**Background**

A small team tries out survey methods for planetary ground on beaches and dunes. It needs an unmanned single-rotor helicopter drone of the 450 class that starts from sand, carries a camera and a small experiment, and flies under an autopilot.

**Goals**

- Carry the team's camera (48 g, body 36 x 36 x 22 mm, lens 26 mm across and 7 mm long, 5 V) and another 100 g of payload.
- Point the camera anywhere from straight down to the horizon ahead, and keep it level while the aircraft rolls 20 degrees either way.
- Hover for 0.13 hours (just under 8 minutes) with the camera and no other payload.
- Keep lift in reserve for gusts: at least 1.5 times the loaded weight.
- Let the battery, the rotor head and the tail each come off in the field without taking the body apart.

**Constraints**

- Ten aircraft a year.
- Ready to fly with its camera, but without other payload: 1.7 kg at most.
- Rotor disc: 900 mm across at most.
- It stands on slopes of 15 degrees with its rotor stopped.
- It survives a landing at 3 g with full payload.
- With the camera parked for landing, the camera clears level ground by at least 30 mm.
- It works in dry blown sand and salt air; it does not fly in rain.
- One person can cut the power to every drive by hand, from outside and without tools.

---

**What the flight and the beach ask**

The aircraft comes to an estimated 1,485 g, or 1,585 g with payload. That is 15.5 N to lift, 23 N with the reserve, and 47 N on the feet at 3 g.

**1. A larger disc from standard blades**

Ideal hover power falls as the disc grows. I take bought 340 mm carbon blades. Bolted straight to the grips they would give 745 mm. Two aluminium plates on each grip move the blade bolt from 32.5 to 59 mm from the mast, so the disc becomes 798 mm and ideal hover power drops by 7%. The same bolts let the blades fold.

**2. A geared motor**

At 2,300 rpm I estimate 0.44 N·m in hover, and 1.1 N·m for 33 N of lift.

- *Direct drive:* a 78 g outrunner gives 2.8 mN·m/A x 40 A = 0.11 N·m. The mast needs about ten times that, and a motor grown in proportion would take nearly half of the mass limit.
- *Chosen:* that motor with 12 and 150 teeth of module 0.5, a ratio of 12.5. It gives 2.8 mN·m/A x 25 A x 12.5 x 0.9 = 0.8 N·m continuously and 1.25 N·m at 40 A. Unloaded, the rotor would reach 3,400 x 11.1 / 12.5 = 3,020 rpm, which leaves the governor room.

The gear is acetal and runs dry, because grease would hold sand. The peak tooth load is 1.25 N·m / 37.5 mm / cos 20° = 35.5 N, and it acts 23.5 mm below the motor's face. A bearing under the pinion's teeth takes 35.5 x 23.5 / 29 = 29 N of it. One 6 mm aluminium plate holds the lower mast bearing and the pinion's cage, so its two bores fix the 40.5 mm centre distance.

A one-way clutch rated at 1.76 N·m lets the rotor run on if the motor stops. The 5 mm hardened mast runs in two sealed bearings 35.5 mm apart. The upper one stands on two aluminium pillars, so the rotor's loads bypass the printed servo tower.

**3. A head that holds 400 N per blade**

A 27 g blade with its centre 229 mm out pulls 0.027 x 0.229 x 241² = 360 N. With its grip the pull is about 400 N.

- A thrust bearing in each grip takes the pull. The outer radial bearing slides in its seat and cannot steal it.
- The M2.5 screw in the spindle's end sees 400 N / 3.39 mm² = 118 MPa.
- The radial bearings stand 9 mm apart. An estimated flap moment of 1.5 N·m puts 167 N on each, against 225 N static. They are sealed, since shields alone let blown sand in.
- A spindle fixed in the head would pass flapping straight into the mast. Mine floats in two rubber rings.

**4. Three servos under one swashplate**

Three servos at 120 degrees give collective and cyclic pitch without a mixing linkage. Each has 0.15 N·m rated on a 12 mm horn, or 12.5 N. A feathering moment of 0.2 N·m per blade on a 21 mm arm asks for 9.5 N per blade, so 6.3 N per servo when all three share it.

**5. A tail with its own motor**

Holding 1.1 N·m at 410 mm takes 2.7 N.

- *Belt or shaft from the mast:* it needs a second drive in the sand, a pitch slider and another servo.
- *Chosen:* a 26 g motor with a 4 g fixed-pitch propeller. Only three wires run through the boom. The price is slower response, since thrust follows motor speed.

The 140 mm propeller reaches under the disc, about 70 mm below the blades. A spring wire ahead of it stops 20 mm above the ground and touches first in a tail-low landing. Two braces stiffen the 9 mm boom sideways.

**6. Decks, rails and wide feet**

A moulded shell needs tools that ten aircraft a year don't justify, and it hides the boards. I use two 2 mm phenolic decks on six posts, with 38 mm between them for wiring. Phenolic insulates and lets radio through. Nylon rails stiffen the lower deck, and two bowed nylon frames guard the sides.

The feet stand 278 by 218 mm apart. Even with the centre of gravity at rotor height, the aircraft tips only at atan(109 / 246) = 24 degrees. On soft sand, a tube between the toes of each side adds bearing length.

The legs are 8 mm thick at the root. With 5.5 mm, a 3 g landing on two feet would bring 23.3 N x 112 mm / 54 mm³ = 48 MPa, about the strength of PA12. The rails reach 2.5 mm lower under these roots, so that 8.5 mm of nylon stays below each notch.

The other 100 g hangs under a plate of the decks' sheet, 41 x 52 mm, screwed to the rails ahead of the gimbal. A strap that goes with the aircraft holds it, lengthwise round the plate and between the rails. There it moves the centre of gravity 6 mm forward, which about 3 degrees of rotor tilt trims out; the body then hovers that much nose-down. When the camera looks at the horizon, a load 25 mm deep stays 23 degrees above its axis; the arming key stands at 21 degrees, and a wider lens sees both.

**7. A camera that parks flat**

One servo rolls a yoke and a second tilts the camera behind the pivot. The camera alone needs 0.048 kg x 9.81 x 42 mm = 0.02 N·m, against 0.15 N·m rated. Foam pads above and below the belly bracket carry the whole gimbal.

**8. Power and wiring**

The 2,300 mAh pack lies in the nose to balance the tail. Peak current is 40 + 12 + 2.5 + 0.5 = 55 A, behind a 60 A fuse. A pull-out key under the nose breaks the plus lead. Swash servos and camera have separate 5 V outputs. A printed shield keeps the leads below the main gear off it, clips hold up those above, and the satellite receiver with its compass sits on the boom. Lacquer keeps salt off the boards; their plugs and sensors are masked first.

**Making ten a year**

- Decks and payload plate: routed sheet.
- Rails, legs, frames, servo tower, saddle, tail holder and gimbal: sintered PA12, which needs no tools and no supports.
- Boom clamp, belly bracket, avionics tray and damper plate: printed PETG; the bracket is printed on end, so that its layers run round the bends.
- Head, grips, swashplate rings and bearing seats: turned or milled aluminium. The drive plate's two bores are cut in one holding.
- Mast and spindle: 42CrMo4, drilled or tapped soft, then hardened and ground.
- Boom, braces and skids: sawn aluminium tube.
- Bought: motors, servos, blades, propeller, bearings, clutch, ball links, battery and electronics other than the power board.

**Assembly and service**

1. Bolt legs, rails, posts and skids to the lower deck; add power board, controllers and wire shield.
2. Build the tail with its wires inside, clamp it and fit the braces.
3. Build the main deck with drive, servos and trays. Slide the gear into the pinion cage's window, then drop the mast through. Join the decks.
4. Fit swashplate, followers and head.
5. Fit autopilot, battery, gimbal, payload plate and side frames; fit the blades and the propeller last.

The battery lifts out once its strap is open, its plugs are pulled and its taped thermistor is off. The head lifts off after one mast bolt, with the pitch links unsnapped. The tail slides out once its plugs are pulled, the braces are off, and the clamp's nuts are off so that its cap can rise and let the motor's plug through.

**Check against the brief**

| Target | Verdict |
|---|---|
| Camera and 100 g | To be tested; lift estimated at 33 N against 15.5 N of weight, with the 100 g on its plate under the rails |
| Straight down to horizon | Met with the body level, 90 degrees; not met with the 100 g aboard, as the lower nose leaves the camera about 3 degrees short of the horizon. The tilt needs that much more travel, plus the nose-down angle of forward flight, and the room for it in yoke and cradle has to be worked out |
| Roll 20 degrees | Met, 25 degrees; the yoke then clears its mount by only 0.5 mm |
| Hover 0.13 h | To be tested; an estimated 162 W uses 21.1 of 25.5 Wh, before the weight of the switch |
| 1.5 times loaded weight | To be tested; estimate 2.1 |
| Field removal | Met for battery and head; to be tested for the tail, as the clamp's front screws have only 14.5 mm above them for a key. An ordinary 2.5 mm key stands about 16 mm out of the screw, and the heads lie 4 mm deep in the cap, so one with its short leg cut to 10 mm goes with the aircraft. It has to be tried with the leads above those screws pushed aside |
| Ten a year | Met; no moulds |
| 1.7 kg | Met by estimate, 1.49 kg; to be weighed |
| 900 mm disc | Met, 798 mm |
| 15 degree slope | Met, 24 degrees |
| 3 g landing | Not met yet on two feet; to be tested on four. On two feet a leg sees 23.3 N x 112 mm over a 10.8 x 8 mm section, 23 MPa, about half the strength of PA12, and on four feet half of that. But the rails' strength at their notches still has to be worked out for two feet |
| 30 mm under the camera | Not shown yet; 34 mm when parked, as drawn, but the nylon legs sag under the weight. Taken as straight arms of 13 x 6 mm, they give 3.9 N x (112 mm)³ / (3 x 1,700 MPa x 234 mm⁴) = about 4.6 mm with full payload, more than the 4 mm to spare. The sag has to be worked out with the legs' true shape and the skids, and the legs made thicker if it exceeds 4 mm |
| Sand and salt air | Not met yet; the pinion's bearing is only shielded, and a sealed one of the same size has to be found whose seals stand 28,750 rpm. Mast, spindle, pinion, clutch sleeve and the swashplate's retaining rings are of steels that rust in salt air, so a coating or a stainless grade has to be chosen for each. Then to be tested, as gears, clutch, electronics and the grips' thrust bearings are open |
| Power cut by hand | Not met while the rotor turns; the key at the nose lies under the disc, so the rotor should first be stopped by radio. In case the radio fails, a 60 A electronic switch in the plus lead must open by a light pull pin on a stalk to one side that ends well outside the disc, away from the tail propeller and the camera's view. Switch, stalk and their fixing have to be worked out; they add weight and must not fail in flight |

Two trade-offs remain. Looking at the horizon, the camera hangs 11 mm below the feet, so the autopilot must park it before landing. And the tail's bending is estimated at 27 Hz upright and 60 Hz sideways, either side of the rotor's 38 Hz; this needs a tap test on the hanging aircraft, once the rails' strength is settled, since the tail bends on them.

The model below has neither the pull-pin switch nor the pinion's sealed bearing yet. I hold its release for the switch, the camera's tilt travel, the legs' sag and the rails' strength; the sealed bearing and the steels' protection from salt must be ready before it flies from sand.

design.py (build123d, millimetres) builds the pieces and their assembly, and ends with product, the parts list, where each made piece names the folder of its shop programs. Its other words: bodies: what moves as one, the first standing still; joins: how the copies of a body hold; joints: a tree, each at 0 in the pose drawn; loops: pins that close a linkage; couples: gears, screws, belts and cables; cables: drawn only; order: each copy with the way it comes from, and how far; show: about six seconds of the product at work; yearly: how many are made in a year; spec: the ratings, loads, sizes and flows of such a product; drives: what moves each axis; tools: tool points with their payload; balances: it walks, flies, swims or balances. Part 1 of 4:

FILE: design.py
"""Single-rotor survey helicopter, 450 class. The mast stands at x = y = 0, the nose points to -x, its left side is -y."""

import functools
import math

from build123d import *


YEARLY = 10
SIDES = (-1, 1)
X, Y, Z = Vector(1, 0, 0), Vector(0, 1, 0), Vector(0, 0, 1)
FOOT = (Align.CENTER, Align.CENTER, Align.MIN)
CUT = Mode.SUBTRACT

# Standard parts
CAP_HEAD = {2: (3.8, 2, 1.5), 3: (5.5, 3, 2.5)}  # ISO 4762: head diameter, height, key
BUTTON_HEAD = {2.5: (4.7, 1.4, 1.5), 3: (5.7, 1.65, 2)}  # ISO 7380
PAN_HEAD = {2.2: (4.2, 1.8), 2.9: (5.5, 2.4)}  # thread-forming screws
LOCKNUT = {2: (4, 1.6, 2.2), 3: (5.5, 2.4, 4), 5: (8, 4.7, 6.2)}  # ISO 10511: flats, hexagon, height
PITCH = {2: 0.4, 2.5: 0.45, 3: 0.5, 5: 0.8}
CLEAR = {2: 2.2, 2.2: 2.5, 2.5: 2.8, 2.9: 3.2, 3: 3.4}
PILOT = {2.2: 1.7, 2.9: 2.3}
LEAD_IN = 0.3
RACE_BALL, RACEWAY = 0.6, 0.3  # in the ball bearings: the balls' radius, and the depth of their track

# Decks and rails
DECK_T = 2
LOWER_DECK_Z, MAIN_DECK_Z = 97, 137
LOWER_TOP, MAIN_TOP = LOWER_DECK_Z + DECK_T, MAIN_DECK_Z + DECK_T
RAIL_X0, RAIL_X1, RAIL_Y, RAIL_W, RAIL_H = -118, 130, 22, 8, 14
RAIL_Z, RAIL_FACE = LOWER_DECK_Z - RAIL_H, RAIL_Y + RAIL_W / 2
RAIL_KNEE, RAIL_RISE, RAIL_SINK, RAIL_SCREW_X = 40, 3, 3.5, 108
RAIL_BELLY = 2.5  # the rails reach lower under the legs' notches
PAYLOAD_PLATE, PAYLOAD_SCREWS = [(-118, 26, 4), (-77, 26, 4)], [(x, s * RAIL_Y) for x in (-104, -84) for s in SIDES]
STANDOFF_D, STANDOFF_L, STANDOFF_THREAD = 5.5, MAIN_DECK_Z - LOWER_TOP, 8.5
POST_X, POST_Y, POST_D, POST_L, POST_THREAD, POST_ROD_L = -165, 14, 4.5, 30, 5.5, 27
LOWER_DECK = [(-121, 24, 4), (-90, 33, 20), (86, 33, 20), (132, 24, 4)]  # half outline: x, y, corner radius
MAIN_DECK = [(-171, 18, 4), (-118, 26, 30), (129, 26, 3)]
LOWER_WINDOWS = [(25, 0, 26, 20), (87.5, 2, 11, 22)]  # x, y, length, width
MAIN_WINDOWS = [(-105, 0, 10, 8)]

# Landing gear
GEAR_X, FOOT_X, FOOT_Y, LEG_ANGLE = -4, 139, 109, 45
LEG_W, LEG_PAD, LEG_END, TOE_D = 13, 8, -129, 7
LEG_OUTSIDE = [(-104, 97), (-79, 94.3), (-60, 85), (-43, 71), (-27, 51.5), (-14, 30), (-3.2, 6.3)]  # along the leg from the toe, height
LEG_INSIDE = [(-104, LOWER_DECK_Z - LEG_PAD), (-81, 87.6), (-63, 80.5), (-46.5, 67.3), (-30.6, 48.7), (-17.5, 28), (-6, 2.5)]
LEG_SCREW_Y = 29.5
SKID_D, SKID_WALL = 4, 0.5
SKID_TIES = [(32, -1), (105, -1), (20, 1), (67, 1)]  # x and side
EYE_D, EYE_T, EYE_BARREL, EYE_NECK, EYE_SEAT, EYE_L = 7, 3, 6.4, 5, 8, 16

# Side frames: outlines as x, z, on a bow that is widest at FRAME_CREST
FRAME_T, FRAME_Y, FRAME_CREST, FRAME_BOW, FRAME_EDGE = 4, 45, 30, 985, 1.2
FRAME_BACK = [(-25, 201), (40, 199), (82, 195), (115, 190.5), (138, 185.5)]
FRAME_STERN = [(150, 180.5), (155, 171), (154.3, 156), (151, 139), (143, 122), (130, 109.5), (108, 100.7)]
FRAME_KEEL = [(85, 97.7), (55, 97.4), (0, 97.4), (-65, 98), (-121, 99), (-157, 101), (-188, 104)]
FRAME_NOSE = [(-206, 109), (-215, 118), (-220, 130), (-218, 139), (-209, 147), (-194, 156), (-168, 168.5), (-141, 179), (-114, 188), (-86, 194.5), (-58, 199)]
FRONT_ARCH = [(-204, 130), (-171, 147), (-140, 161.5), (-114, 172), (-77, 181.5), (-48, 186), (-20, 187), (16, 185)]
FRONT_SILL = [(16, 185), (-12, 108), (-188, 109), (-204, 130)]
REAR_ARCH = [(32, 184), (85, 182.5), (135, 180)]
REAR_POST = [(135, 180), (140, 175), (139, 131)]
REAR_SWEEP = [(139, 131), (128, 122), (113, 113), (92, 107), (65, 105), (45, 105.5)]
REAR_STRUT = [(45, 105.5), (45, 127.5), (12, 127.5), (32, 184)]
LABEL, LABEL_T = [(-8, 99), (42, 99), (43, 126.5), (3, 126.5)], 1
LUG, LUG_X, LUG_Z, LUG_BOSS = [(-28, 100, 0), (-28, 89, 3), (-5, 86, 5), (-5, 100, 0)], -10, 91, 8
NOSE_BLOCK, NOSE_SCREW = [(-223, 146), (-223, 126), (-207, 126), (-207, 146)], (-213, 134)
BRIDGE_AT, BRIDGE_D = (145, 177), 9  # the frames are screwed together here and at the nose
TAB_X, TAB_Y, TAB_W, TAB_H = (-85, 80), 29.5, 8, 6
CORD_AT, CORD_ANGLE, CORD_L, CORD_W, CORD_PITCH = Vector(-204.5, 0, 118), 45, 5, 12.4, 4.8  # the frames grip the arming leads between them
POWER_D = 3.6  # silicone wire, 2.5 mm2

# Main drive: 12.5 to 1 through a one-way clutch
MODULE, PINION_TEETH, GEAR_TEETH, SHIFT, BACKLASH = 0.5, 12, 150, 0.3, 0.04
MOTOR_X = -MODULE * (PINION_TEETH + GEAR_TEETH) / 2
MAST_D, MAST_Z0, MAST_Z1 = 5, 106, 242.5
SLIP_BORE = MAST_D + 0.02
MAST_BEARING = (5, 11, 5, 6.9)  # 685-2RS: bore, outside, width, inner ring
MAST_SEAT = MAST_BEARING[1] - 0.01  # N7
PLATE_T, PLATE_TOP = 6, MAIN_TOP + 6
PLATE = [(-56, 13.5, 4), (24, 15, 4)]
PLATE_SCREWS = [(x, s * 10) for x in (-52, -21, 19) for s in SIDES]
SHOULDER_D = 9.5
MOTOR_D, MOTOR_H, MOTOR_BASE, MOTOR_CAP, MOTOR_SHAFT, MOTOR_SHAFT_L, MOTOR_FLAT = 28, 34, 4.5, 6, 3.17, 15, 0.4
MOTOR_HOLES = [(0, -9.5), (0, 9.5), (-8, 0), (8, 0)]  # M3 at 19 and 16
GEAR_Z, GEAR_T, GEAR_HOLE_D, GEAR_HOLE_R, GEAR_HOLES = 119, 5, 18, 23, 6
PINION_Z, PINION_FACE, PINION_NECK, PINION_HUB, PINION_L, PINION_HUB_L, PINION_SET_Z = 118, 7.5, 4.9, 8, 25, 11, 17
PINION_BORE, PINION_BORE_L, PINION_STUB_L = 3.2, 13.5, 3.7
PINION_BEARING, PINION_BEARING_Z = (3, 7, 3, 4.3), 114.5  # 683ZZ under the teeth takes 29 N of the 36 N peak tooth load
CAGE_D, CAGE_BORE, CAGE_LIP, CAGE_LIP_D, CAGE_SPIGOT, CAGE_SPIGOT_H = 12.5, 9.5, 1, 6, 12, 2
CAGE_FLANGE_D, CAGE_FLATS, CAGE_FLANGE_T, CAGE_WINDOW_X, CAGE_WINDOW_H = 26, 13, 2.5, 2, 9
CLUTCH, CLUTCH_ROLLERS = (6, 10, 15), 8  # HFL0615: a roller clutch between two radial bearings, which centre the gear
HUB_Z, HUB_D, HUB_FLANGE_D, HUB_FLANGE_T, HUB_BOLT_R = 112, 13, 23, 3, 9
COLLAR_D, COLLAR_H, NOSE_D, NOSE_H = 11, 5.5, 6.8, 0.7
SLEEVE_Z, SLEEVE_HEAD_D, SLEEVE_BOLT_Z, SLEEVE_HEAD_TOP = HUB_Z - 0.2, 10, 130, 133.5
CUP_Z, CUP_D, CUP_T, CUP_BOSS, CUP_BOSS_H, CUP_RECESS, CUP_RECESS_H = 178, 27, 3, 12.8, 4.4, 12, 1.5
COLLAR_Z = CUP_Z + CUP_T - CUP_RECESS_H  # low enough for the swashplate at its lowest and full tilt
PILLAR_X, PILLAR_D, PILLAR_SEAT, PILLAR_THREAD, PILLAR_PLAY = 9.5, 6, 1.5, 8, 0.02  # two metal pillars stand in seats of plate and cup
PILLARS, PILLAR_L = [(s * PILLAR_X, 0) for s in SIDES], CUP_Z - PLATE_TOP + 2 * PILLAR_SEAT
TOWER_TOP, TOWER_SPINE = 180, 8.6
TOWER_SCREWS = [(4, s * 11) for s in SIDES]

# Micro servo, 23 x 12 with holes 28 apart: z is its shaft, z = 0 the underside of its tabs, the case lies toward +x
SERVO_L, SERVO_W, SERVO_DEPTH, SERVO_TAB, SERVO_DECK, SERVO_BOSS, SERVO_TAB_L, SERVO_PITCH = 22.8, 12, 16, 2, 6.5, 10.5, 32, 28
SERVO_MID = (SERVO_L - SERVO_W) / 2
SERVO_HOLES = [SERVO_MID + s * SERVO_PITCH / 2 for s in SIDES]
SPLINE_D, SPLINE_TOP, HORN_TOP, HORN_T, HORN_R, HORN_INNER = 4.8, 13.7, 15, 2.5, 12, 7.5
SERVO_Z, SIDE_SERVO_X, SIDE_SERVO_Y, REAR_SERVO_X = 167, -6.5, 10.5, 16.5
CASE_SCREW_X, CASE_BOSS = 7.5, (11, 1)  # on the tilt servo's base

# Ball links, 4.75 on M2
BALL_D, BALL_NECK, BALL_SEAT, BALL_FACE = 4.75, 3, 2.8, 2.2
SOCKET_D, SOCKET_T, SOCKET_MOUTH, SHANK_D, SHANK_FROM, END_L = 7.5, 2.4, 4.6, 4, 5, 12
SERVO_ROD_L, PITCH_ROD_L, FOLLOWER_STUD_L = 24, 34, 10
REAR_SERVO_Y = BALL_SEAT + HORN_TOP

# Swashplate: z = 0 is the plane of its balls
SWASH_Z, SWASH_R, DRIVER_R, SWASH_ARMS = 203, 25, 13.8, (240, 120, 0)
PLAIN_BEARING, SLIDE_BORE = (10, 6, 14, 4), 5.04  # igubal EGLM-05: ball, its width, housing, its width; its bore is sold as 5 E10, and slides on the mast
SWASH_BEARING = (17, 23, 4, 19)  # 6703
RING_T, RING_W, RING_GAP, GROOVE_W, GROOVE_DEPTH, GROOVE_LAND = 0.5, 1.4, 3, 0.6, 0.3, 0.8  # light retaining rings hold it in both halves
OUTER_RIM, INNER_D, INNER_TOP, INNER_NECK, INNER_PASS = -4.2, 23, 3, 18.6, 12.6
OUTER_D, OUTER_LIP, OUTER_LIP_D, OUTER_RECESS_R, OUTER_TOP, OUTER_ARM_W, OUTER_FOOT_R, OUTER_KNEE = 27, 0.8, 21.5, 18.6, 2.8, 6, 18.5, -2.5
PIN_D, PIN_L, PIN_THREAD, PIN_PLAIN, PIN_SLOT = 2.95, 15, 8.5, 4, (1, 1)
GUIDE_BALL = (5.8, 3, 4.4)  # the ball on the pin: outside, bore, width
GUIDE_X, GUIDE_T, GUIDE_W, GUIDE_TOP, GUIDE_SLOT, GUIDE_SCREW_Y = 31.5, 4.5, 11, 226, (186, 220), 9.5

# Followers
FOLLOWER_Z, FOLLOWER_D, FOLLOWER_H, FOLLOWER_FLATS = 219, 16, 10, 9
FOLLOWER_PIN_Z = 222  # a screw through the mast, with a locknut, fixes the hub's height and its phase to the head
PIVOT_X, PIVOT_Z, ARM_L, ARM_DROP, ARM_T, ARM_D = 4.3, 225, 18.5, 11, 2.5, 6
PIVOT_D, PIVOT_L, PIVOT_FIT, PIVOT_PLAY = 3, 6, 0.03, 0.06  # each pivot cocks by 0.3 degrees at most

# Rotor head and blades
ROTOR_Z, ROTOR_ANGLE, BLADE_PITCH = 246, 2, 5
HEAD_L, HEAD_W, HEAD_H, HEAD_R, HEAD_HUB_H, HEAD_BOLT_X, HEAD_BOLT_Y = 26, 18, 11, 3, 6.5, 9, 6.2
HEAD_Z = ROTOR_Z - HEAD_H / 2
HEAD_PIN_Z = HEAD_Z - HEAD_HUB_H / 2
SPINDLE_D, SPINDLE_THREAD, SPINDLE_PASS = 4, 7, 4.6
DAMPER_CORD, DAMPER_BORE, DAMPER_SEAT = 2, 7.5, 2.3  # the rings are squeezed 12% and fill 85% of their room
GRIP_BEARING, THRUST_BEARING = (4, 9, 4, 5.6), (4, 8, 3.5)  # 684-2RS and F4-8M
THRUST_RACE, SHIM_D, SHIM_T, GRIP_WEB, GRIP_PASS, GRIP_RELIEF = 1.1, 6, 0.5, 1, 6.8, 0.2
FLOAT_FIT, FLOAT_ROOM = 0.01, 0.3  # the outer bearing slides in its seat, clear of the floor, so the thrust bearing takes the whole pull
GRIP_R0, GRIP_R1, GRIP_D, GRIP_FLATS, GRIP_FLAT_R, GRIP_SLOT_R, ROOT_T = 14, 38, 13, 11, 21, 29.2, 5
# The thrust bearing lies between the radial ones, which stand 9 apart: a flap moment of 1.5 N m puts 170 N on each, against 225 N static.
THRUST_R = GRIP_R0 + GRIP_BEARING[2] + GRIP_WEB
OUTER_BEARING_R = THRUST_R + THRUST_BEARING[2] + SHIM_T
SPINDLE_R = OUTER_BEARING_R + GRIP_BEARING[2]
GRIP_BOLT_R, BLADE_BOLT_R, BOLT_HOLE = 32.5, 59, 3.1
CHEEK_R0, CHEEK_R1, CHEEK_W, CHEEK_T = 22, 69, 11, 1.5
CHEEK_Z = GRIP_FLATS / 2 + CHEEK_T
PITCH_R, PITCH_ARM_Y, PITCH_ARM_W, PITCH_ARM_END, PITCH_ELBOW, PITCH_HOOK = 21, 11.5, 4.5, 41, 28, 5
BLADE_L, BLADE_CONE = 340, 1
BLADE_ROWS = [(6, 9, -9, 5), (16, 9.2, -10, 4.9), (32, 9.5, -19, 4.6), (55, 9.5, -23.5, 4.4), (120, 9.5, -23.5, 4.2), (220, 9.5, -23.5, 4.1), (315, 9.5, -23.5, 4),
              (332, 7.5, -23, 3.4), (BLADE_L, 2, -21, 2)]  # span, leading edge, trailing edge, thickness

# Tail. In flight it bends on the rails and decks at about 27 Hz upright and 60 Hz sideways, either side of the rotor's 38 Hz.
BOOM_Z, BOOM_D, BOOM_WALL, BOOM_X0, BOOM_X1 = 108.5, 9, 1, 96, 394
NOTCH_W, NOTCH_L = 2, 3  # in both ends of the boom, for the keys of clamp and holder
SLIT, PINCH_GRIP = 1, 8  # saddle and holder are slit and drawn shut by bolts outside the boom
BOOM_TIE_X = 199
CLAMP_L, CLAMP_W, CLAMP_GAP, CLAMP_TOP = 34, 25, 0.6, (119, 114)
CLAMP_BOLTS = [(BOOM_X0 + x, s * 8.5) for x in (6, 28) for s in SIDES]
CLAMP_SEAT_Z = 112
GROMMET_BORE, GROMMET_L, GROMMET_FLANGE = 5, 4, 1  # in the boom's front end
SADDLE_X, SADDLE_L, SADDLE_W, SADDLE_BOSS, SADDLE_TOP, SADDLE_PLATE = 236, 20, 13, 9, 116.5, (-18, 34, 26, 2.5)
SADDLE_PINCH_Z = BOOM_Z - 7.5
GPS_D, GPS_H, GPS_CABLE = 45, 14, 3
BRACE_X, BRACE_Z = 126.5, 91
TAIL_X, TAIL_Z, HOLDER_X0, HOLDER_X1, HOLDER_W, HOLDER_H, HOLDER_PLATE = 410, 103, 377, 398, 14, 28, 3
HOLDER_JAW, HOLDER_BOLTS = 15, [(HOLDER_X0 + x, HOLDER_W / 2 + 3) for x in (4, 11)]
TAIL_MOTOR_D, TAIL_MOTOR_H, TAIL_MOTOR_BASE = 27, 22, 4
TAIL_HOLES, TAIL_CLEAR = [(0, -8), (0, 8), (-6, 0), (6, 0)], 2.4  # M2 at 16 and 12; ISO 273 medium in the holder
GUARD_X, GUARD_D, GUARD_Z, GUARD_SEAT = 381, 3, 20, 100
PROP_D, PROP_HUB_D, PROP_HUB_H, PROP_ANGLE = 140, 12, 7, 25
PROP_ROWS = [(4, 8, 4, 30), (14, 11, 2.4, 30), (30, 15, 1.7, 24), (48, 15, 1.3, 17), (62, 15, 1, 13), (PROP_D / 2, 13.5, 0.8, 12)]  # radius, chord, thickness, angle

# Equipment
BATTERY, CELLS = (102, 34, 25), 3
TRAY_X, TRAY, TRAY_WALL, VELCRO_T = -103.5, (91, 38, 6.6), 1.6, 1
TRAY_END, TRAY_LIP = 2, 2.5  # the pack lies between two lips, against an end wall that keeps it 6.5 from the motor
STRAP_W, STRAP_T = 10, 1  # the strap runs lengthwise round the pack, inside the end wall
BATTERY_X, TRAY_TOP = TRAY_X + (TRAY[0] - BATTERY[0]) / 2 - TRAY_END - STRAP_T, MAIN_TOP + TRAY[2]
BAY_X, BAY, BAY_TOP = 82.5, (99, 56, 15), 144.6
BAY_SCREWS = [(BAY_X + a, b * 21) for a in (-18, 40) for b in SIDES]
TIES_X, TIE_W, TIE_T, SMALL_TIE_W = (73, 103), 3.6, 1, 2.5
AERIAL_D = 1.1
PILOT_X, AUTOPILOT, PILOT_SEAM, PAD = 83, (82, 50, 16), 13, (16, 16, 6)
PILOT_Z = BAY_TOP + PAD[2]
SOCKET_X, SOCKET_Y, SIGNAL_PLUG, SIGNAL_SEAT, PLUG_GRIP = (-24, -12, 0, 12, 24), 15, (4, 10, 6), 4, 0.05  # in the autopilot's lid
OUTPUT_Y, OUTPUT_Z, SERVO_PLUG, OUTPUT_SEAT = range(-20, 21, 4), 8, (8, 2.6, 14), 9  # its servo rail, three pins at 2.54 to a plug
BOARD_X, BOARD, BOARD_CORNER, BOARD_SPACER = -30, (42, 34, 1.6), 2, 3
BOARD_HOLES = [(a * 17.5, b * 13.5) for a in SIDES for b in SIDES]
BOARD_PADS = {"battery plus": (-17.6, -6.5), "battery minus": (-17.6, 6.5), "main plus": (2.2, -9), "main minus": (2.2, 9.5), "tail plus": (17.5, -8), "tail minus": (17.5, 8),
              "regulator plus": (9, -13), "regulator minus": (9, 13), "autopilot": (14.5, 0)}
TERMINAL_HOLES = {"battery": 3, "main": 3, "tail": 1.75, "regulator": 1.15}  # for 2.5, 1 and 0.5 mm2 wire
BOARD_Z = LOWER_TOP + BOARD_SPACER
SHIELD, SHIELD_Z, SHIELD_T = [(-44, 15, 3), (-36, 33, 3), (32, 33, 3), (41, 14, 3)], 115, 1.2  # a roof between the wiring and the main gear
SHIELD_WELL, SHIELD_LEGS = [(13.5, SHIELD_Z + SHIELD_T), (8, 112.5), (8, 105)], [(x, s * TAB_Y) for x in (-32, 28) for s in SIDES]
ESC_X, ESC = -91, (56, 26, 17)
TAIL_ESC_X, TAIL_ESC = 58, (28, 16, 8)
MOTOR_PLUG, MOTOR_PLUG_AT, TAIL_PLUG, PHASE_SEAT = (21, 8, 13), (14, 8.5), (13, 5, 11), 5  # MR60 and MR30, in the controllers
BEC_X, BEC = -96, (24, 20, 15)
RADIO_X, RADIO = -70, (24, 20, 11)
LINK_X, LINK = 88, (48, 26, 7.5)
FUSE_X, FUSE_Y, FUSE = -85, -19, (41, 8, 12)
MONITOR_X, MONITOR_Y, MONITOR = -85, 22.5, (30, 6, 18)
CLIPS_X, CLIP_Y, CLIP, CLIP_BORE, CLIP_DROP = (28, -28), 15.5, (8, 9, 9), 6, 5  # they keep three leads up off the main gear
XT60, XT60_X, KEY_L, KEY_AT, KEY_ANGLE = (16, 16, 8), -128, 6, (-202, 0, 97), 35  # the plug under the nose is the arming key
SOCKET_L, SOCKET_GROOVE, SOCKET_WALL, SOCKET_EAR = 8, (3, 0.7), 1.8, 3  # the battery's socket and its holder
SOCKET_SCREWS, TRAY_SCREWS = [[(x, s * 14) for s in SIDES] for x in (XT60_X + SOCKET_L / 2, -66)]  # both pairs end in the battery tray

# Camera gimbal
BRACKET_X, BRACKET_L, BRACKET_T, BRACKET_TOP, BRACKET_SCREW_X = -1, 42, 2, 95, 12
DAMPER_X, DAMPER, DAMPER_GAP, DAMPER_BOLT_Y = -6, (30, 28, 6), 4, 8  # a pad on each side of the bracket, squeezed by a third
DAMPER_POST, DAMPER_PASS, DAMPER_PLATE_T = 4.6, 8, 2  # the posts pass the bracket freely, so the gimbal hangs on foam alone
MOUNT_X0, MOUNT_X1, MOUNT_Y0, MOUNT_Y1, MOUNT_T = -45, 26, -23, 13, 3
MOUNT_Z = RAIL_Z - BRACKET_T - DAMPER_GAP - MOUNT_T
ROLL_X, ROLL_Z, ROLL_HORN = -34, MOUNT_Z - SERVO_W / 2 - 0.3, 20
TILT_X, TILT_Z, TILT, YOKE_T = 1.5, 49, 25, 5
WALL_T = SERVO_DECK - SERVO_TAB + 0.5
CAMERA_U, CAMERA_V, CAMERA, LENS_D, LENS_H, CRADLE_T = 24, -8, (36, 36, 22), 26, 7, 2  # along and across the cradle
CAMERA_SCREW, CHIN_V = (CAMERA_U + 7, 3), -14


# ---------------------------------------------------------------- helpers

def seat(at, way=Z, across=None):
    """The place of a part whose z points along way."""
    return Location(Plane(at, x_dir=across, z_dir=way))


def polar(r, angle, z=0):
    return Vector(r * math.cos(math.radians(angle)), r * math.sin(math.radians(angle)), z)


def outline(corners, plane=Plane.XY):
    """A face through corners (x, y) or (x, y, radius)."""
    with BuildSketch(plane) as sketch:
        Polygon(*[c[:2] for c in corners], align=None)
        for x, y, r in [c for c in corners if len(c) > 2 and c[2]]:
            fillet(sketch.vertices().sort_by_distance((x, y, 0))[0], r)
    return sketch.sketch


def both_sides(half):
    """The corners of a shape that is symmetric about x."""
    return [(x, -y, r) for x, y, r in half] + half[::-1]


def hull(circles, plane=Plane.XY):
    """A lever: two circles (x, y, radius) and the tangents between them."""
    (x0, y0, r0), (x1, y1, r1) = circles
    way, spread = math.degrees(math.atan2(y1 - y0, x1 - x0)), math.degrees(math.acos((r0 - r1) / math.hypot(x1 - x0, y1 - y0)))
    a, b = Vector(x0, y0), Vector(x1, y1)
    with BuildSketch(plane) as sketch:
        with BuildLine():
            ThreePointArc(a + polar(r0, way + spread), a - polar(r0, way), a + polar(r0, way - spread))
            Line(a + polar(r0, way - spread), b + polar(r1, way - spread))
            ThreePointArc(b + polar(r1, way - spread), b + polar(r1, way), b + polar(r1, way + spread))
            Line(b + polar(r1, way + spread), a + polar(r0, way + spread))
        make_face()
    return sketch.sketch


def block(x0, x1, y0, y1, z0, z1, mode=Mode.ADD):
    with Locations((min(x0, x1), min(y0, y1), min(z0, z1))):
        Box(abs(x1 - x0), abs(y1 - y0), abs(z1 - z0), align=Align.MIN, mode=mode)


def boss(at, way, d, length, mode=Mode.ADD):
    with Locations(seat(at, way)):
        Cylinder(d / 2, length, align=FOOT, mode=mode)


def hole(at, way, d, depth):
    boss(at, way, d, depth, CUT)


def tap_drill_depth(d, depth):
    return depth + 3 * PITCH[d]


def blind_thread(at, way, d, depth):
    """A tapped hole with the rest of its tap drill beneath."""
    hole(at, way, d, depth)
    hole(at, way, d - PITCH[d], tap_drill_depth(d, depth))


def lathe(profile):
    """Revolves (radius, z) corners about z."""
    revolve(outline(profile, Plane.XZ), Axis.Z)


def tube_profile(bore, outside, length, edge=LEAD_IN):
    inner = [(bore / 2, length), (bore / 2, 0)]
    return [(outside / 2 - edge, 0), (outside / 2, edge), (outside / 2, length - edge), (outside / 2 - edge, length), *inner]


def make_tube(bore, outside, length):
    with BuildPart() as tube:
        Cylinder(outside / 2, length, align=FOOT)
        if bore:
            Cylinder(bore / 2, length, align=FOOT, mode=CUT)
    return tube.part


def make_case(size, corner=2, edge=0.8):
    """A rounded box that stands on z = 0."""
    with BuildPart() as case:
        with BuildSketch():
            RectangleRounded(size[0], size[1], corner)
        extrude(amount=size[2])
        if edge:
            fillet(case.edges().group_by(Axis.Z)[-1], edge)
    return case.part


def gear_radii(teeth, shift):
    """Root and tip radius."""
    return MODULE * (teeth / 2 + shift - 1.25), MODULE * (teeth / 2 + shift + 1)


def gear_outline(teeth, shift):
    """Involute teeth of 20 degrees, one of them on +x."""
    pressure = math.radians(20)
    root, tip = gear_radii(teeth, shift)
    base = MODULE * teeth / 2 * math.cos(pressure)
    involute = lambda a: math.tan(a) - a
    half = lambda r: math.degrees((math.pi / 2 + 2 * shift * math.tan(pressure) - BACKLASH / MODULE) / teeth + involute(pressure) - involute(math.acos(min(base / r, 1))))
    start, edges = max(base, root), []
    for k in range(teeth):
        mid, after = 360 * k / teeth, 360 * (k + 1) / teeth
        for s in SIDES:
            edges.append(Edge.make_three_point_arc(*[polar(r, mid + s * half(r)) for r in (start, (start + tip) / 2, tip)]))
            if start > root:
                edges.append(Edge.make_line(polar(root, mid + s * half(root)), polar(start, mid + s * half(start))))
        edges.append(Edge.make_three_point_arc(*[polar(tip, mid + s * half(tip)) for s in (-1, 0, 1)]))
        edges.append(Edge.make_three_point_arc(polar(root, mid + half(root)), polar(root, (mid + after) / 2), polar(root, after - half(root))))
    return Face(Wire.combine(edges)[0])


def aerofoil(plane, nose, tail, thickness):
    """A symmetric section with a blunt trailing edge; the chord lies along the plane's x."""
    shape = lambda t: 5 * (0.2969 * math.sqrt(t) - 0.126 * t - 0.3516 * t ** 2 + 0.2843 * t ** 3 - 0.1015 * t ** 4) + 0.06 * t
    stations = (1, 0.8, 0.6, 0.42, 0.27, 0.14, 0.05, 0.012)
    upper = [(nose + (tail - nose) * t, 0.96 * thickness * shape(t)) for t in stations]
    points = [plane.from_local_coords(p) for p in [*upper, (nose, 0), *[(u, -v) for u, v in upper[::-1]]]]
    return Face(Wire([Edge.make_spline(points, parameters=list(range(len(points)))), Edge.make_line(points[-1], points[0])]))


# ---------------------------------------------------------------- standard parts

def key_socket(z, flats, depth):
    extrude(outline([tuple(polar(flats / math.sqrt(3), 60 * k))[:2] for k in range(6)], Plane.XY.offset(z)), -depth, mode=CUT)


@functools.cache
def make_cap_screw(d, length):
    head, height, key = CAP_HEAD[d]
    with BuildPart() as screw:
        lathe([(0, -length), (0.38 * d, -length), (d / 2, 0.12 * d - length), (d / 2, 0), (head / 2, 0), (head / 2, 0.9 * height),
               (head / 2 - 0.1 * height, height), (0, height)])
        key_socket(height, key, 0.55 * height)
    return screw.part


@functools.cache
def make_button_screw(d, length):
    head, height, key = BUTTON_HEAD[d]
    with BuildPart() as screw:
        lathe([(0, -length), (0.38 * d, -length), (d / 2, 0.12 * d - length), (d / 2, 0), (head / 2, 0), (head / 2, 0.15 * height), (0.44 * head, 0.45 * height),
               (0.23 * head, height), (0, height)])
        key_socket(height, key, 0.6 * height)
    return screw.part


@functools.cache
def make_tapping_screw(d, length):
    head, height = PAN_HEAD[d]
    with BuildPart() as screw:
        lathe([(0, -length), (0.1 * d, -length), (d / 2, 0.8 * d - length), (d / 2, 0), (head / 2, 0), (head / 2, 0.55 * height), (head / 3, height), (0, height)])
        for a, b in ((head / 4, 0.25), (0.25, head / 4)):
            block(-a, a, -b, b, height / 2, height, CUT)
    return screw.part


@functools.cache
def make_set_screw(d, length):
    with BuildPart() as screw:
        lathe([(0, -length), (0.38 * d, -length), (d / 2, 0.12 * d - length), (d / 2, 0), (0, 0)])
        key_socket(0, d / 2, 0.39 * length)
    return screw.part


@functools.cache
def make_locknut(d):
    flats, hexagon, height = LOCKNUT[d]
    with BuildPart() as nut:
        with BuildSketch():
            RegularPolygon(flats / 2, 6, major_radius=False)
        extrude(amount=hexagon)
        lathe([(0, hexagon), (0.47 * flats, hexagon), (0.4 * flats, height), (0, height)])
        hole((0, 0, 0), Z, d, height)
    return nut.part


@functools.cache
def make_hanging(bore, outside, length):
    """A threaded rod or a heat-set insert, from z = 0 down."""
    with BuildPart() as rod:
        boss((0, 0, 0), -Z, outside, length)
        if bore:
            hole((0, 0, 0), -Z, bore, length)
    return rod.part


def make_inner_ring(bearing):
    bore, _, width, ring = bearing
    with BuildPart() as race:
        add(make_tube(bore, ring, width))
        with Locations((0, 0, width / 2)):
            Torus(ring / 2 + RACE_BALL - RACEWAY, RACE_BALL + 0.02, mode=CUT)
    return race.part


def make_outer_ring(bearing):
    """With its row of balls, and its seals, which lie a little under the faces."""
    _, outside, width, ring = bearing
    r0, r1, r2 = ring / 2 + 0.03, outside / 2 - (outside - ring) / 4, outside / 2
    with BuildPart() as race:
        lathe([(r0, 0.3), (r1, 0.3), (r1, 0), (r2, 0), (r2, width), (r1, width), (r1, width - 0.3), (r0, width - 0.3)])
        with Locations((0, 0, width / 2)):
            Torus(ring / 2 + RACE_BALL - RACEWAY, RACE_BALL)
    return race.part


def make_retaining_ring(bore):
    with BuildPart() as ring:
        add(make_tube(bore, bore + 2 * RING_W, RING_T))
        block(0, bore, -RING_GAP / 2, RING_GAP / 2, 0, RING_T, CUT)
    return ring.part


def make_damper():
    """O-ring 4 x 2."""
    with BuildPart() as ring:
        Torus((SPINDLE_D + DAMPER_CORD) / 2, DAMPER_CORD / 2)
    return ring.part


def make_swash_ball():
    ball, width, _, _ = PLAIN_BEARING
    with BuildPart() as inner:
        Sphere(ball / 2)
        Cylinder(ball, width, mode=Mode.INTERSECT)
        Cylinder(SLIDE_BORE / 2, width, mode=CUT)
    return inner.part


def make_swash_race():
    ball, _, outside, width = PLAIN_BEARING
    with BuildPart() as race:
        Cylinder(outside / 2, width)
        Sphere(ball / 2 + 0.02, mode=CUT)
    return race.part


def make_guide_ball():
    outside, bore, width = GUIDE_BALL
    with BuildPart() as ball:
        Sphere(outside / 2)
        Cylinder(outside, width, mode=Mode.INTERSECT)
        Cylinder(bore / 2, width, mode=CUT)
    return ball.part


def make_link_ball():
    with BuildPart() as ball:
        Sphere(BALL_D / 2)
        boss((0, 0, -BALL_SEAT), Z, BALL_NECK, BALL_SEAT + BALL_FACE)
        block(-BALL_D, BALL_D, -BALL_D, BALL_D, BALL_FACE, BALL_D, CUT)
        hole((0, 0, -BALL_SEAT), Z, 2.05, 2 * BALL_SEAT)
    return ball.part


def make_link_end():
    """The lead-ins let it snap over its ball, and swivel by 24 degrees."""
    with BuildPart() as end:
        Cylinder(SOCKET_D / 2, SOCKET_T)
        block(0, SHANK_FROM + 1, -SHANK_D / 2 + 0.2, SHANK_D / 2 - 0.2, -SOCKET_T / 2, SOCKET_T / 2)
        boss((SHANK_FROM, 0, 0), X, SHANK_D, END_L - SHANK_FROM)
        Sphere(BALL_D / 2 + 0.02, mode=CUT)
        for s in SIDES:
            with Locations(seat((0, 0, s * SOCKET_T / 2), Z * -s)):
                Cone(SOCKET_MOUTH / 2, SOCKET_MOUTH / 2 - LEAD_IN, LEAD_IN, align=FOOT, mode=CUT)
        hole((END_L, 0, 0), -X, 2, END_L - SHANK_FROM)
    return end.part


# ---------------------------------------------------------------- bought units

def make_servo():
    with BuildPart() as servo:
        with BuildSketch(Plane.XY.offset(-SERVO_DEPTH)):
            with Locations((SERVO_MID, 0)):
                RectangleRounded(SERVO_L, SERVO_W, 1)
        extrude(amount=SERVO_DEPTH + SERVO_DECK)
        with BuildSketch():
            with Locations((SERVO_MID, 0)):
                RectangleRounded(SERVO_TAB_L, SERVO_W - 0.4, 2)
        extrude(amount=SERVO_TAB)
        extrude(hull([(0, 0, SERVO_W / 2 - 0.2), (7, 0, 2.8)], Plane.XY.offset(SERVO_DECK)), SERVO_BOSS - SERVO_DECK)
        for x in SERVO_HOLES:
            hole((x, 0, 0), Z, 2.3, SERVO_TAB)
        hole((0, 0, SERVO_TAB), Z, SPLINE_D + 0.06, SERVO_BOSS)
        hole((0, 0, SERVO_TAB), Z, 8.06, 2)
    return servo.part


def make_tilt_servo():
    with BuildPart() as servo:
        add(make_servo())
        boss((0, 0, -SERVO_DEPTH), -Z, *CASE_BOSS)
        hole((CASE_SCREW_X, 0, -SERVO_DEPTH), -Z, 4.6, CASE_BOSS[1])
        hole((CASE_SCREW_X, 0, -SERVO_DEPTH), Z, 2.2, 7)
    return servo.part


def make_servo_shaft():
    with BuildPart() as shaft:
        boss((0, 0, SERVO_TAB + 0.03), Z, 8, 1.94)
        boss((0, 0, SERVO_TAB + 1), Z, SPLINE_D, SPLINE_TOP - SERVO_TAB - 1)
        hole((0, 0, SPLINE_TOP), -Z, 2, 6)
    return shaft.part


def make_horn():
    """Splined to the servo's shaft; its arm lies along +x."""
    with BuildPart() as horn:
        extrude(hull([(0, 0, 3.5), (HORN_R, 0, 2.4)], Plane.XY.offset(HORN_TOP)), -HORN_T)
        boss((0, 0, SERVO_BOSS + 0.3), Z, 6.8, HORN_T)
        hole((0, 0, SPLINE_TOP), -Z, SPLINE_D, HORN_TOP)
        hole((0, 0, HORN_TOP), -Z, CLEAR[2], HORN_T)
        for x in (HORN_INNER, HORN_R):
            hole((x, 0, HORN_TOP), -Z, 2, HORN_T)
    return horn.part


def make_stator(d, height, base, shaft, holes, thread):
    """An outrunner's foot, bearing tube and windings; z = 0 is its mounting face."""
    with BuildPart() as stator:
        lathe([(shaft / 2 + 0.03, 0), (d / 2 - 1, 0), (d / 2, 1), (d / 2, base), (4.5, base), (4.5, base + 1.5), (d / 2 - 3, base + 1.5), (d / 2 - 3, height - 1.1),
               (shaft / 2 + 0.03, height - 1.1)])
        for x, y in holes:
            hole((x, y, 0), Z, thread, base)
    return stator.part


def bell_profile(d, height, base):
    return [(0, height - 1), (d / 2 - 2.5, height - 1), (d / 2 - 2.5, base + 0.4), (d / 2, base + 0.4), (d / 2, height), (0, height)]


def make_main_rotor():
    top = MOTOR_H - MOTOR_CAP
    with BuildPart() as bell:
        lathe(bell_profile(MOTOR_D, top, MOTOR_BASE))
        boss((0, 0, -MOTOR_SHAFT_L), Z, MOTOR_SHAFT, MOTOR_SHAFT_L + MOTOR_H)
        boss((0, 0, -0.7), Z, 5.5, 0.6)
        block(MOTOR_SHAFT / 2 - MOTOR_FLAT, MOTOR_SHAFT, -2, 2, -MOTOR_SHAFT_L, -6, CUT)
    return bell.part


def make_motor_cap():
    top = MOTOR_H - MOTOR_CAP
    with BuildPart() as cap:
        lathe([(MOTOR_SHAFT / 2, top), (MOTOR_D / 2, top), (MOTOR_D / 2, MOTOR_H - 0.8), (MOTOR_D / 2 - 0.8, MOTOR_H), (MOTOR_SHAFT / 2, MOTOR_H)])
        for k in range(6):
            hole(polar(8.5, 60 * k, top), Z, 5.5, MOTOR_CAP)
    return cap.part


def make_tail_rotor():
    with BuildPart() as bell:
        lathe(bell_profile(TAIL_MOTOR_D, TAIL_MOTOR_H - 4, TAIL_MOTOR_BASE))
        lathe([(0, TAIL_MOTOR_H - 4), (TAIL_MOTOR_D / 2, TAIL_MOTOR_H - 4), (PROP_HUB_D / 2, TAIL_MOTOR_H - 1), (PROP_HUB_D / 2, TAIL_MOTOR_H), (0, TAIL_MOTOR_H)])
        boss((0, 0, -1), Z, 3, TAIL_MOTOR_H)
        boss((0, 0, -0.7), Z, 5, 0.6)
        boss((0, 0, TAIL_MOTOR_H), Z, 5, PROP_HUB_H + 7)
    return bell.part


def make_propeller():
    """Pulls toward +z when it turns right-handed about z."""
    with BuildPart() as propeller:
        for turn in (0, 180):
            sections = []
            for r, chord, thickness, angle in PROP_ROWS:
                across = polar(math.cos(math.radians(angle)), turn + 90, math.sin(math.radians(angle)))
                sections.append(aerofoil(Plane(polar(r, turn, PROP_HUB_H / 2), x_dir=across, z_dir=polar(1, turn)), 0.42 * chord, -0.58 * chord, thickness))
            loft(sections)
        Cylinder(PROP_HUB_D / 2, PROP_HUB_H, align=FOOT)
        hole((0, 0, -1), Z, 5.1, PROP_HUB_H + 2)
    return propeller.part


def make_blade():
    """The bolt hole is the origin, the span +x, the leading edge +y."""
    rise = lambda x: max(x - 16, 0) * math.tan(math.radians(BLADE_CONE))
    with BuildPart() as blade:
        loft([aerofoil(Plane((x, 0, rise(x)), x_dir=Y, z_dir=X), nose, tail, 0.97 * thickness) for x, nose, tail, thickness in BLADE_ROWS], ruled=True)
        extrude(hull([(0, 0, 9.6), (13, 0.5, 7)]), ROOT_T / 2, both=True)
        Cylinder(BOLT_HOLE / 2, ROOT_T, mode=CUT)
    return blade.part


def make_battery():
    length, width, height = BATTERY
    cell = height / CELLS
    with BuildPart() as pack:
        with BuildSketch(Plane.YZ):
            with Locations(*[(0, (k + 0.5) * cell) for k in range(CELLS)]):
                RectangleRounded(width, cell - 0.02, 2.2)
            with Locations((0, height / 2)):
                Rectangle(width - 4.4, height)
        extrude(amount=length / 2, both=True)
    return pack.part


@functools.cache
def make_plug(size, tight=0):
    """Keyed by a bevelled corner; it goes in along -z. Its socket is the same shape, a little tighter."""
    a, b = (size[0] - tight) / 2, (size[1] - tight) / 2
    with BuildPart() as plug:
        extrude(outline([(-a, -b), (a, -b), (a, b - 0.8), (a - 0.8, b), (-a, b)]), size[2])
    return plug.part


def make_autopilot():
    length, width, height = AUTOPILOT
    with BuildPart() as case:
        add(make_case(AUTOPILOT, 5, 1.5))
        with BuildSketch(Plane.XY.offset(PILOT_SEAM)):  # the lid's seam
            Rectangle(length + 2, width + 2)
            RectangleRounded(length - 0.8, width - 0.8, 4.6, mode=CUT)
        extrude(amount=0.4, mode=CUT)
        with Locations(*[(x, s * SOCKET_Y, height - SIGNAL_SEAT) for x in SOCKET_X for s in SIDES]):
            add(make_plug(SIGNAL_PLUG, PLUG_GRIP), mode=CUT)
        with Locations(*[seat((length / 2 - OUTPUT_SEAT, y, OUTPUT_Z), X, Z) for y in OUTPUT_Y]):
            add(make_plug(SERVO_PLUG, PLUG_GRIP), mode=CUT)
    return case.part


MOTOR_SOCKET = seat((MOTOR_PLUG_AT[0], ESC[1] / 2 - PHASE_SEAT, MOTOR_PLUG_AT[1]), Y, X)
TAIL_SOCKET = seat((TAIL_ESC[0] / 2 - PHASE_SEAT, 0, TAIL_ESC[2] / 2), X, Y)


def make_controller():
    length, width, height = ESC
    with BuildPart() as esc:
        add(make_case(ESC))
        for k in range(-3, 4):  # heat sink
            block(-length / 2 + 12, length / 2 - 4, 3 * k - 0.8, 3 * k + 0.8, height - 3.5, height, CUT)
        with Locations(MOTOR_SOCKET):
            add(make_plug(MOTOR_PLUG, PLUG_GRIP), mode=CUT)
    return esc.part


def make_tail_controller():
    with BuildPart() as esc:
        add(make_case(TAIL_ESC))
        with Locations(TAIL_SOCKET):
            add(make_plug(TAIL_PLUG, PLUG_GRIP), mode=CUT)
    return esc.part


def make_gps():
    with BuildPart() as gps:
        Cylinder(GPS_D / 2, GPS_H, align=FOOT)
        fillet(gps.edges().filter_by(GeomType.CIRCLE), 1.5)
    return gps.part


def make_xt60(length):
    """Keyed by two bevelled corners; it runs along +x."""
    _, w, h = XT60
    with BuildPart() as plug:
        extrude(outline([(-w / 2, 0), (w / 2 - 2.5, 0), (w / 2, 2.5), (w / 2, h - 2.5), (w / 2 - 2.5, h), (-w / 2, h)], Plane.YZ), length)
    return plug.part


def make_battery_socket():
    """The grooves are its finger grips."""
    _, w, h = XT60
    length, depth = SOCKET_GROOVE
    with BuildPart() as socket:
        add(make_xt60(SOCKET_L))
        for z in (0, h - depth):
            block((SOCKET_L - length) / 2, (SOCKET_L + length) / 2, -w, w, z, z + depth, CUT)
    return socket.part


def make_tie():
    _, width, height = BAY
    with BuildPart() as tie:
        with BuildSketch(Plane.YZ):
            with Locations((0, -height / 2)):
                RectangleRounded(width + 2 * TIE_T, height + 2 * TIE_T, TIE_T + 0.5)
                RectangleRounded(width, height, 0.5, mode=CUT)
        extrude(amount=TIE_W / 2, both=True)
        block(-3, 3, -width / 2 - 4.5, -width / 2 - 0.5, -4, 1.5)
    return tie.part


def make_small_tie(d, cable=0):
    """Round a rod on the z axis, and a cable that lies on its +x side."""
    with BuildPart() as tie:
        for over, mode in ((TIE_T, Mode.ADD), (0, CUT)):
            with BuildSketch():
                Circle(d / 2 + over)
                if cable:
                    add(hull([(0, 0, d / 2 + over), ((d + cable) / 2, 0, cable / 2 + over)]))
            extrude(amount=SMALL_TIE_W / 2, both=True, mode=mode)
        block(-d / 2 - 0.3, -d / 2 - 3.3, -2, 2, -2, 2)
    return tie.part


def make_battery_strap():
    """Round the pack and under the tray's top, which is z = 0."""
    front, rear, top = BATTERY_X - TRAY_X - BATTERY[0] / 2, BATTERY_X - TRAY_X + BATTERY[0] / 2, VELCRO_T + BATTERY[2]
    with BuildPart() as strap:
        for over, mode in ((STRAP_T, Mode.ADD), (0, CUT)):
            loop = [(rear + over, -TRAY_WALL - over, over), (rear + over, top + over, over), (front - over, top + over, over), (front - over, VELCRO_T - over, over),
                    (-TRAY[0] / 2, -TRAY_WALL - over, 0)]
            extrude(outline(loop, Plane.XZ), STRAP_W / 2, both=True, mode=mode)
    return strap.part


def make_clip():
    """Its adhesive foot is z = 0; the lead runs along x."""
    length, _, height = CLIP
    with BuildPart() as clip:
        add(make_case(CLIP, 0.8, 0))
        hole((-length / 2, 0, CLIP_DROP), X, CLIP_BORE, length)
        block(-length, length, -0.5, 0.5, CLIP_DROP, height, CUT)
    return clip.part


def make_grommet():
    bore, shank, flange = GROMMET_BORE / 2, BOOM_D / 2 - BOOM_WALL + 0.1, BOOM_D / 2
    with BuildPart() as grommet:
        lathe([(bore, -GROMMET_FLANGE), (flange, -GROMMET_FLANGE), (flange, 0), (shank, 0), (shank, GROMMET_L - 0.5), (shank - 0.4, GROMMET_L), (bore, GROMMET_L)])
    return grommet.part


def make_camera():
    """In the cradle's frame: the tilt axis is y, the lens looks along -z."""
    length, width, height = CAMERA
    lens = Vector(CAMERA_U + LENS_D / 2 + 1, 0, CAMERA_V)
    with BuildPart() as camera:
        block(CAMERA_U, CAMERA_U + length, -width / 2, width / 2, CAMERA_V, CAMERA_V + height)
        fillet(camera.edges(), 2)
        boss(lens, -Z, LENS_D, LENS_H)
        chamfer(camera.edges().group_by(Axis.Z)[0], 1)
        hole(lens - Z * LENS_H, Z, 14, 1.5)
        for s in SIDES:
            hole((CAMERA_SCREW[0], s * width / 2, CAMERA_SCREW[1]), Y * -s, 2, 5)
    return camera.part


# ---------------------------------------------------------------- body

LEG_CORNERS = [(a, b) for a in SIDES for b in SIDES]  # front or rear, left or right


def leg_way(a, b):
    return Vector(a * math.cos(math.radians(LEG_ANGLE)), b * math.sin(math.radians(LEG_ANGLE)), 0)


def leg_run(y):
    """How far along the leg, from its toe, it crosses y."""
    return (y - FOOT_Y) / math.sin(math.radians(LEG_ANGLE))


def on_leg(a, b, run, z=0):
    return Vector(GEAR_X + a * FOOT_X, b * FOOT_Y, z) + leg_way(a, b) * run


STANDOFFS = [(x, s * RAIL_Y) for x in (-112, *[on_leg(a, 1, leg_run(RAIL_Y)).X for a in SIDES]) for s in SIDES]
LEG_SCREWS = [tuple(on_leg(a, b, leg_run(LEG_SCREW_Y)))[:2] for a, b in LEG_CORNERS]
TABS = [(x, s * TAB_Y) for s in SIDES for x in TAB_X]
BOARD_SCREWS = [(BOARD_X + x, y) for x, y in BOARD_HOLES]
LOWER_HOLES = {CLEAR[3]: [*STANDOFFS, *CLAMP_BOLTS], CLEAR[2.9]: [(RAIL_SCREW_X, s * RAIL_Y) for s in SIDES], CLEAR[2.2]: [*TABS, *SHIELD_LEGS], CLEAR[2]: [*LEG_SCREWS, *BOARD_SCREWS]}
MAIN_HOLES = {CLEAR[3]: [*STANDOFFS, *PLATE_SCREWS, *TOWER_SCREWS], CLEAR[2.2]: [*SOCKET_SCREWS, *TRAY_SCREWS, *BAY_SCREWS, *[(POST_X, s * POST_Y) for s in SIDES]]}
DRIVE_WINDOWS = [(MOTOR_X, 0, CAGE_FLATS + 1.5, CAGE_FLANGE_D + 1.5), (0, 0, 27, 14)]  # for the pinion's cage and the mast


def window(x, y, length, width):
    with BuildSketch() as opening:
        with Locations((x, y)):
            RectangleRounded(length, width, 3)
    return opening.sketch


def make_deck(half, holes, windows):
    with BuildPart() as deck:
        extrude(outline(both_sides(half)), DECK_T)
        for opening in windows:
            extrude(window(*opening), DECK_T, mode=CUT)
        with BuildSketch():
            for d, places in holes.items():
                with Locations(*places):
                    Circle(d / 2)
        extrude(amount=DECK_T, mode=CUT)
    return deck.part


def make_lower_deck():
    return make_deck(LOWER_DECK, LOWER_HOLES, LOWER_WINDOWS)


def make_main_deck():
    return make_deck(MAIN_DECK, MAIN_HOLES, MAIN_WINDOWS + DRIVE_WINDOWS)


def make_payload_plate():
    """Lies under the rails; the payload's strap runs round it, between them."""
    return make_deck(PAYLOAD_PLATE, {CLEAR[2.9]: PAYLOAD_SCREWS}, [])


def rail_sink(x):
    """How far above RAIL_Z a rail bolt's head bears; it sits lower under the legs."""
    return RAIL_SINK if x == STANDOFFS[0][0] else RAIL_SINK - RAIL_BELLY

def make_left_rail():
    y = -RAIL_Y
    with BuildPart() as rail:
        side = [(RAIL_X0, RAIL_Z), (RAIL_KNEE, RAIL_Z), (RAIL_X1, RAIL_Z + RAIL_RISE), (RAIL_X1, LOWER_DECK_Z), (RAIL_X0, LOWER_DECK_Z)]
        extrude(outline(side, Plane.XZ.offset(RAIL_Y)), RAIL_W / 2, both=True)
        for a in SIDES:
            x, low = on_leg(a, -1, leg_run(RAIL_Y)).X, RAIL_Z - RAIL_BELLY
            extrude(outline([(x - 22, RAIL_Z + 2), (x - 16, low), (x + 16, low), (x + 22, RAIL_Z + 2)], Plane.XZ.offset(RAIL_Y)), RAIL_W / 2, both=True)
        for a in SIDES:  # notches that clock the legs
            with Locations(seat(on_leg(a, -1, leg_run(RAIL_Y), LOWER_DECK_Z - LEG_PAD), Z, leg_way(a, -1))):
                Box(40, LEG_W + 0.4, LEG_PAD, align=FOOT, mode=CUT)
        for x, _ in STANDOFFS[::2]:
            hole((x, y, RAIL_Z - RAIL_BELLY), Z, CLEAR[3], RAIL_H + RAIL_BELLY)
            hole((x, y, RAIL_Z - RAIL_BELLY), Z, 6, RAIL_BELLY + rail_sink(x))
        for x, _ in PAYLOAD_SCREWS[::2]:
            hole((x, y, RAIL_Z), Z, PILOT[2.9], 9)
        hole((RAIL_SCREW_X, y, LOWER_DECK_Z), -Z, PILOT[2.9], 9)
        hole((BRACKET_SCREW_X, y, RAIL_Z), Z, PILOT[2.9], 9)
        hole((BRACE_X, -RAIL_FACE, BRACE_Z), Y, PILOT[2.2], RAIL_W)
        hole((LUG_X, -RAIL_FACE, LUG_Z), Y, 4, RAIL_W)  # heat-set insert M3
    return rail.part


def make_right_rail():
    with BuildPart() as rail:
        add(mirror(make_left_rail(), Plane.XZ, mode=Mode.PRIVATE))
    return rail.part


def make_leg():
    """The toe is on the z axis; the leg rises toward -x."""
    with BuildPart() as leg:
        with BuildSketch(Plane.XZ):
            with BuildLine():
                Spline(*LEG_OUTSIDE, tangents=((1, 0), (0.45, -1)))
                Line(LEG_OUTSIDE[-1], (0, TOE_D / 2))
                Line((0, TOE_D / 2), (0, 0.6))
                Line((0, 0.6), LEG_INSIDE[-1])
                Spline(*LEG_INSIDE, tangents=((1, 0), (0.42, -1)))
                Polyline(LEG_INSIDE[0], (LEG_END, LOWER_DECK_Z - LEG_PAD), (LEG_END, LOWER_DECK_Z), LEG_OUTSIDE[0])
            make_face()
            with Locations((0, TOE_D / 2)):
                Circle(TOE_D / 2)
                Circle(CLEAR[2] / 2, mode=CUT)
        extrude(amount=LEG_W / 2, both=True)
        hole((leg_run(RAIL_Y), 0, LOWER_DECK_Z), -Z, CLEAR[3], LEG_PAD)
        hole((leg_run(LEG_SCREW_Y), 0, LOWER_DECK_Z), -Z, CLEAR[2], LEG_PAD)
    return leg.part


def make_eye(angle, neck, bore):
    """A tube's end fitting: the screw lies along z, the tube leaves by angle above the eye's plane."""
    way, start = Vector(math.cos(math.radians(angle)), 0, math.sin(math.radians(angle))), Vector(neck, 0, 0)
    with BuildPart() as eye:
        extrude(hull([(0, 0, EYE_D / 2), (neck + 2, 0, 2.6)]), EYE_T / 2, both=True)
        boss(start + way * EYE_NECK, way, EYE_BARREL, EYE_L - EYE_NECK)
        with Locations(seat(start, way)):
            Cone(EYE_T / 2 - 0.1, EYE_BARREL / 2, EYE_NECK, align=FOOT)
        hole(start + way * EYE_SEAT, way, SKID_D + 0.2, EYE_L)
        Cylinder(bore / 2, 2 * EYE_D, mode=CUT)
    return eye.part


SKID_NECK, BRACE_NECK = 4, 3.6
BRACE_FOOT = Vector(BRACE_X, -RAIL_FACE - EYE_T / 2, BRACE_Z)
BRACE_HEAD = Vector(SADDLE_X, -SADDLE_BOSS - EYE_T / 2, BOOM_Z)
BRACE_RUN = Vector(SADDLE_X - BRACE_X, 0, BOOM_Z - BRACE_Z).normalized()
BRACE_SPAN = BRACE_HEAD - BRACE_FOOT - BRACE_RUN * 2 * BRACE_NECK
BRACE_L, BRACE_ANGLE = BRACE_SPAN.length - 2 * EYE_SEAT, math.degrees(math.asin(BRACE_SPAN.Y / BRACE_SPAN.length))


def toe_axis(a, b):
    """Along the toe's screw, toward the skid."""
    return Vector(-a * math.sin(math.radians(LEG_ANGLE)), b * math.cos(math.radians(LEG_ANGLE)), 0)


def skid_eye_at(a, b):
    return on_leg(a, b, 0, TOE_D / 2) + toe_axis(a, b) * ((LEG_W + EYE_T) / 2)


def skid_end(a, b):
    return skid_eye_at(a, b) - leg_way(a, b) * SKID_NECK - X * (a * EYE_SEAT)


SKID_L = skid_end(1, 1).X - skid_end(-1, 1).X


def make_skid_eye():
    return make_eye(LEG_ANGLE, SKID_NECK, CLEAR[2])


def make_brace_eye():
    return make_eye(BRACE_ANGLE, BRACE_NECK, 2.4)


def make_skid():
    return make_tube(SKID_D - 2 * SKID_WALL, SKID_D, SKID_L)


def make_brace():
    return make_tube(SKID_D - 2 * SKID_WALL, SKID_D, BRACE_L)


def make_pillar(d, length, thread, depth):
    """A round spacer or shaft, tapped at both ends."""
    with BuildPart() as pillar:
        lathe(tube_profile(0, d, length))
        blind_thread((0, 0, 0), Z, thread, depth)
        blind_thread((0, 0, length), -Z, thread, depth)
    return pillar.part


def make_standoff():
    return make_pillar(STANDOFF_D, STANDOFF_L, 3, STANDOFF_THREAD)


def make_nose_post():
    return make_pillar(POST_D, POST_L, 2, POST_THREAD)


CORD_WAY = X.rotate(Axis.Y, -CORD_ANGLE)


def cord_grip(s, along):
    """A point on the front (-1) or the rear (1) channel of the cord grip."""
    return CORD_AT + Y.cross(CORD_WAY) * (s * CORD_PITCH / 2) + CORD_WAY * along


@functools.cache
def make_frame_blank():
    """What both side frames share, drawn as the left one."""
    with BuildSketch(Plane.XZ) as side:
        with BuildLine():
            Spline(*FRAME_BACK, *FRAME_STERN, *FRAME_KEEL, *FRAME_NOSE, periodic=True)
        make_face()
    with BuildSketch(Plane.XZ) as windows:
        with BuildLine():
            Spline(*FRONT_ARCH)
            Polyline(*FRONT_SILL)
        make_face()
        with BuildLine():
            Spline(*REAR_ARCH)
            Polyline(*REAR_POST)
            Spline(*REAR_SWEEP)
            Polyline(*REAR_STRUT)
        make_face()
    with BuildPart() as inside:  # all that lies within the frame's inner face
        with Locations((FRAME_CREST, FRAME_BOW - FRAME_Y, 0)):
            Cylinder(FRAME_BOW - FRAME_T + 1, 250, align=FOOT)
    with BuildPart() as fittings:
        extrude(side.sketch, FRAME_Y)
        extrude(outline(NOSE_BLOCK, Plane.XZ), FRAME_Y, mode=Mode.INTERSECT)
        boss((BRIDGE_AT[0], 0, BRIDGE_AT[1]), -Y, BRIDGE_D, FRAME_Y)
        boss((LUG_X, -RAIL_FACE - BRACKET_T - 0.1, LUG_Z), -Y, LUG_BOSS, FRAME_Y)
        for x in TAB_X:
            block(x - TAB_W / 2, x + TAB_W / 2, TAB_W / 2 - TAB_Y, -FRAME_Y, LOWER_TOP, LOWER_TOP + TAB_H)
        with Locations(seat(CORD_AT, -Y, CORD_WAY)):
            Box(CORD_L, CORD_W, FRAME_Y, align=FOOT)
        for s in SIDES:
            hole(cord_grip(s, -CORD_L / 2), CORD_WAY, POWER_D - 0.3, CORD_L)
        add(inside.part, mode=Mode.INTERSECT)
    with BuildPart() as frame:
        extrude(side.sketch, FRAME_Y + 1)
        with Locations((FRAME_CREST, FRAME_BOW - FRAME_Y, 0)):
            Cylinder(FRAME_BOW, 250, align=FOOT, mode=Mode.INTERSECT)
        bow = frame.faces().filter_by(GeomType.CYLINDER).sort_by(SortBy.AREA)[-1]
        fillet(bow.edges(), FRAME_EDGE)
        extrude(windows.sketch, FRAME_Y + 1, mode=CUT)
        extrude(outline(LUG, Plane.XZ.offset(FRAME_Y - 1.7)), -6)
        extrude(outline(LABEL, Plane.XZ.offset(FRAME_Y + 0.3)), -3)  # flat pad for the label
        with Locations((FRAME_CREST, FRAME_BOW - FRAME_Y, 0)):
            Cylinder(FRAME_BOW - FRAME_T, 250, align=FOOT, mode=CUT)
        add(fittings.part)
        hole((LUG_X, -FRAME_Y, LUG_Z), Y, CLEAR[3], FRAME_Y)
        for x in TAB_X:
            hole((x, -TAB_Y, LOWER_TOP), Z, PILOT[2.2], TAB_H)
    return frame.part


def make_left_frame():
    with BuildPart() as frame:
        add(make_frame_blank())
        for x, z in (NOSE_SCREW, BRIDGE_AT):
            hole((x, 0, z), -Y, PILOT[2.2], 8)
    return frame.part
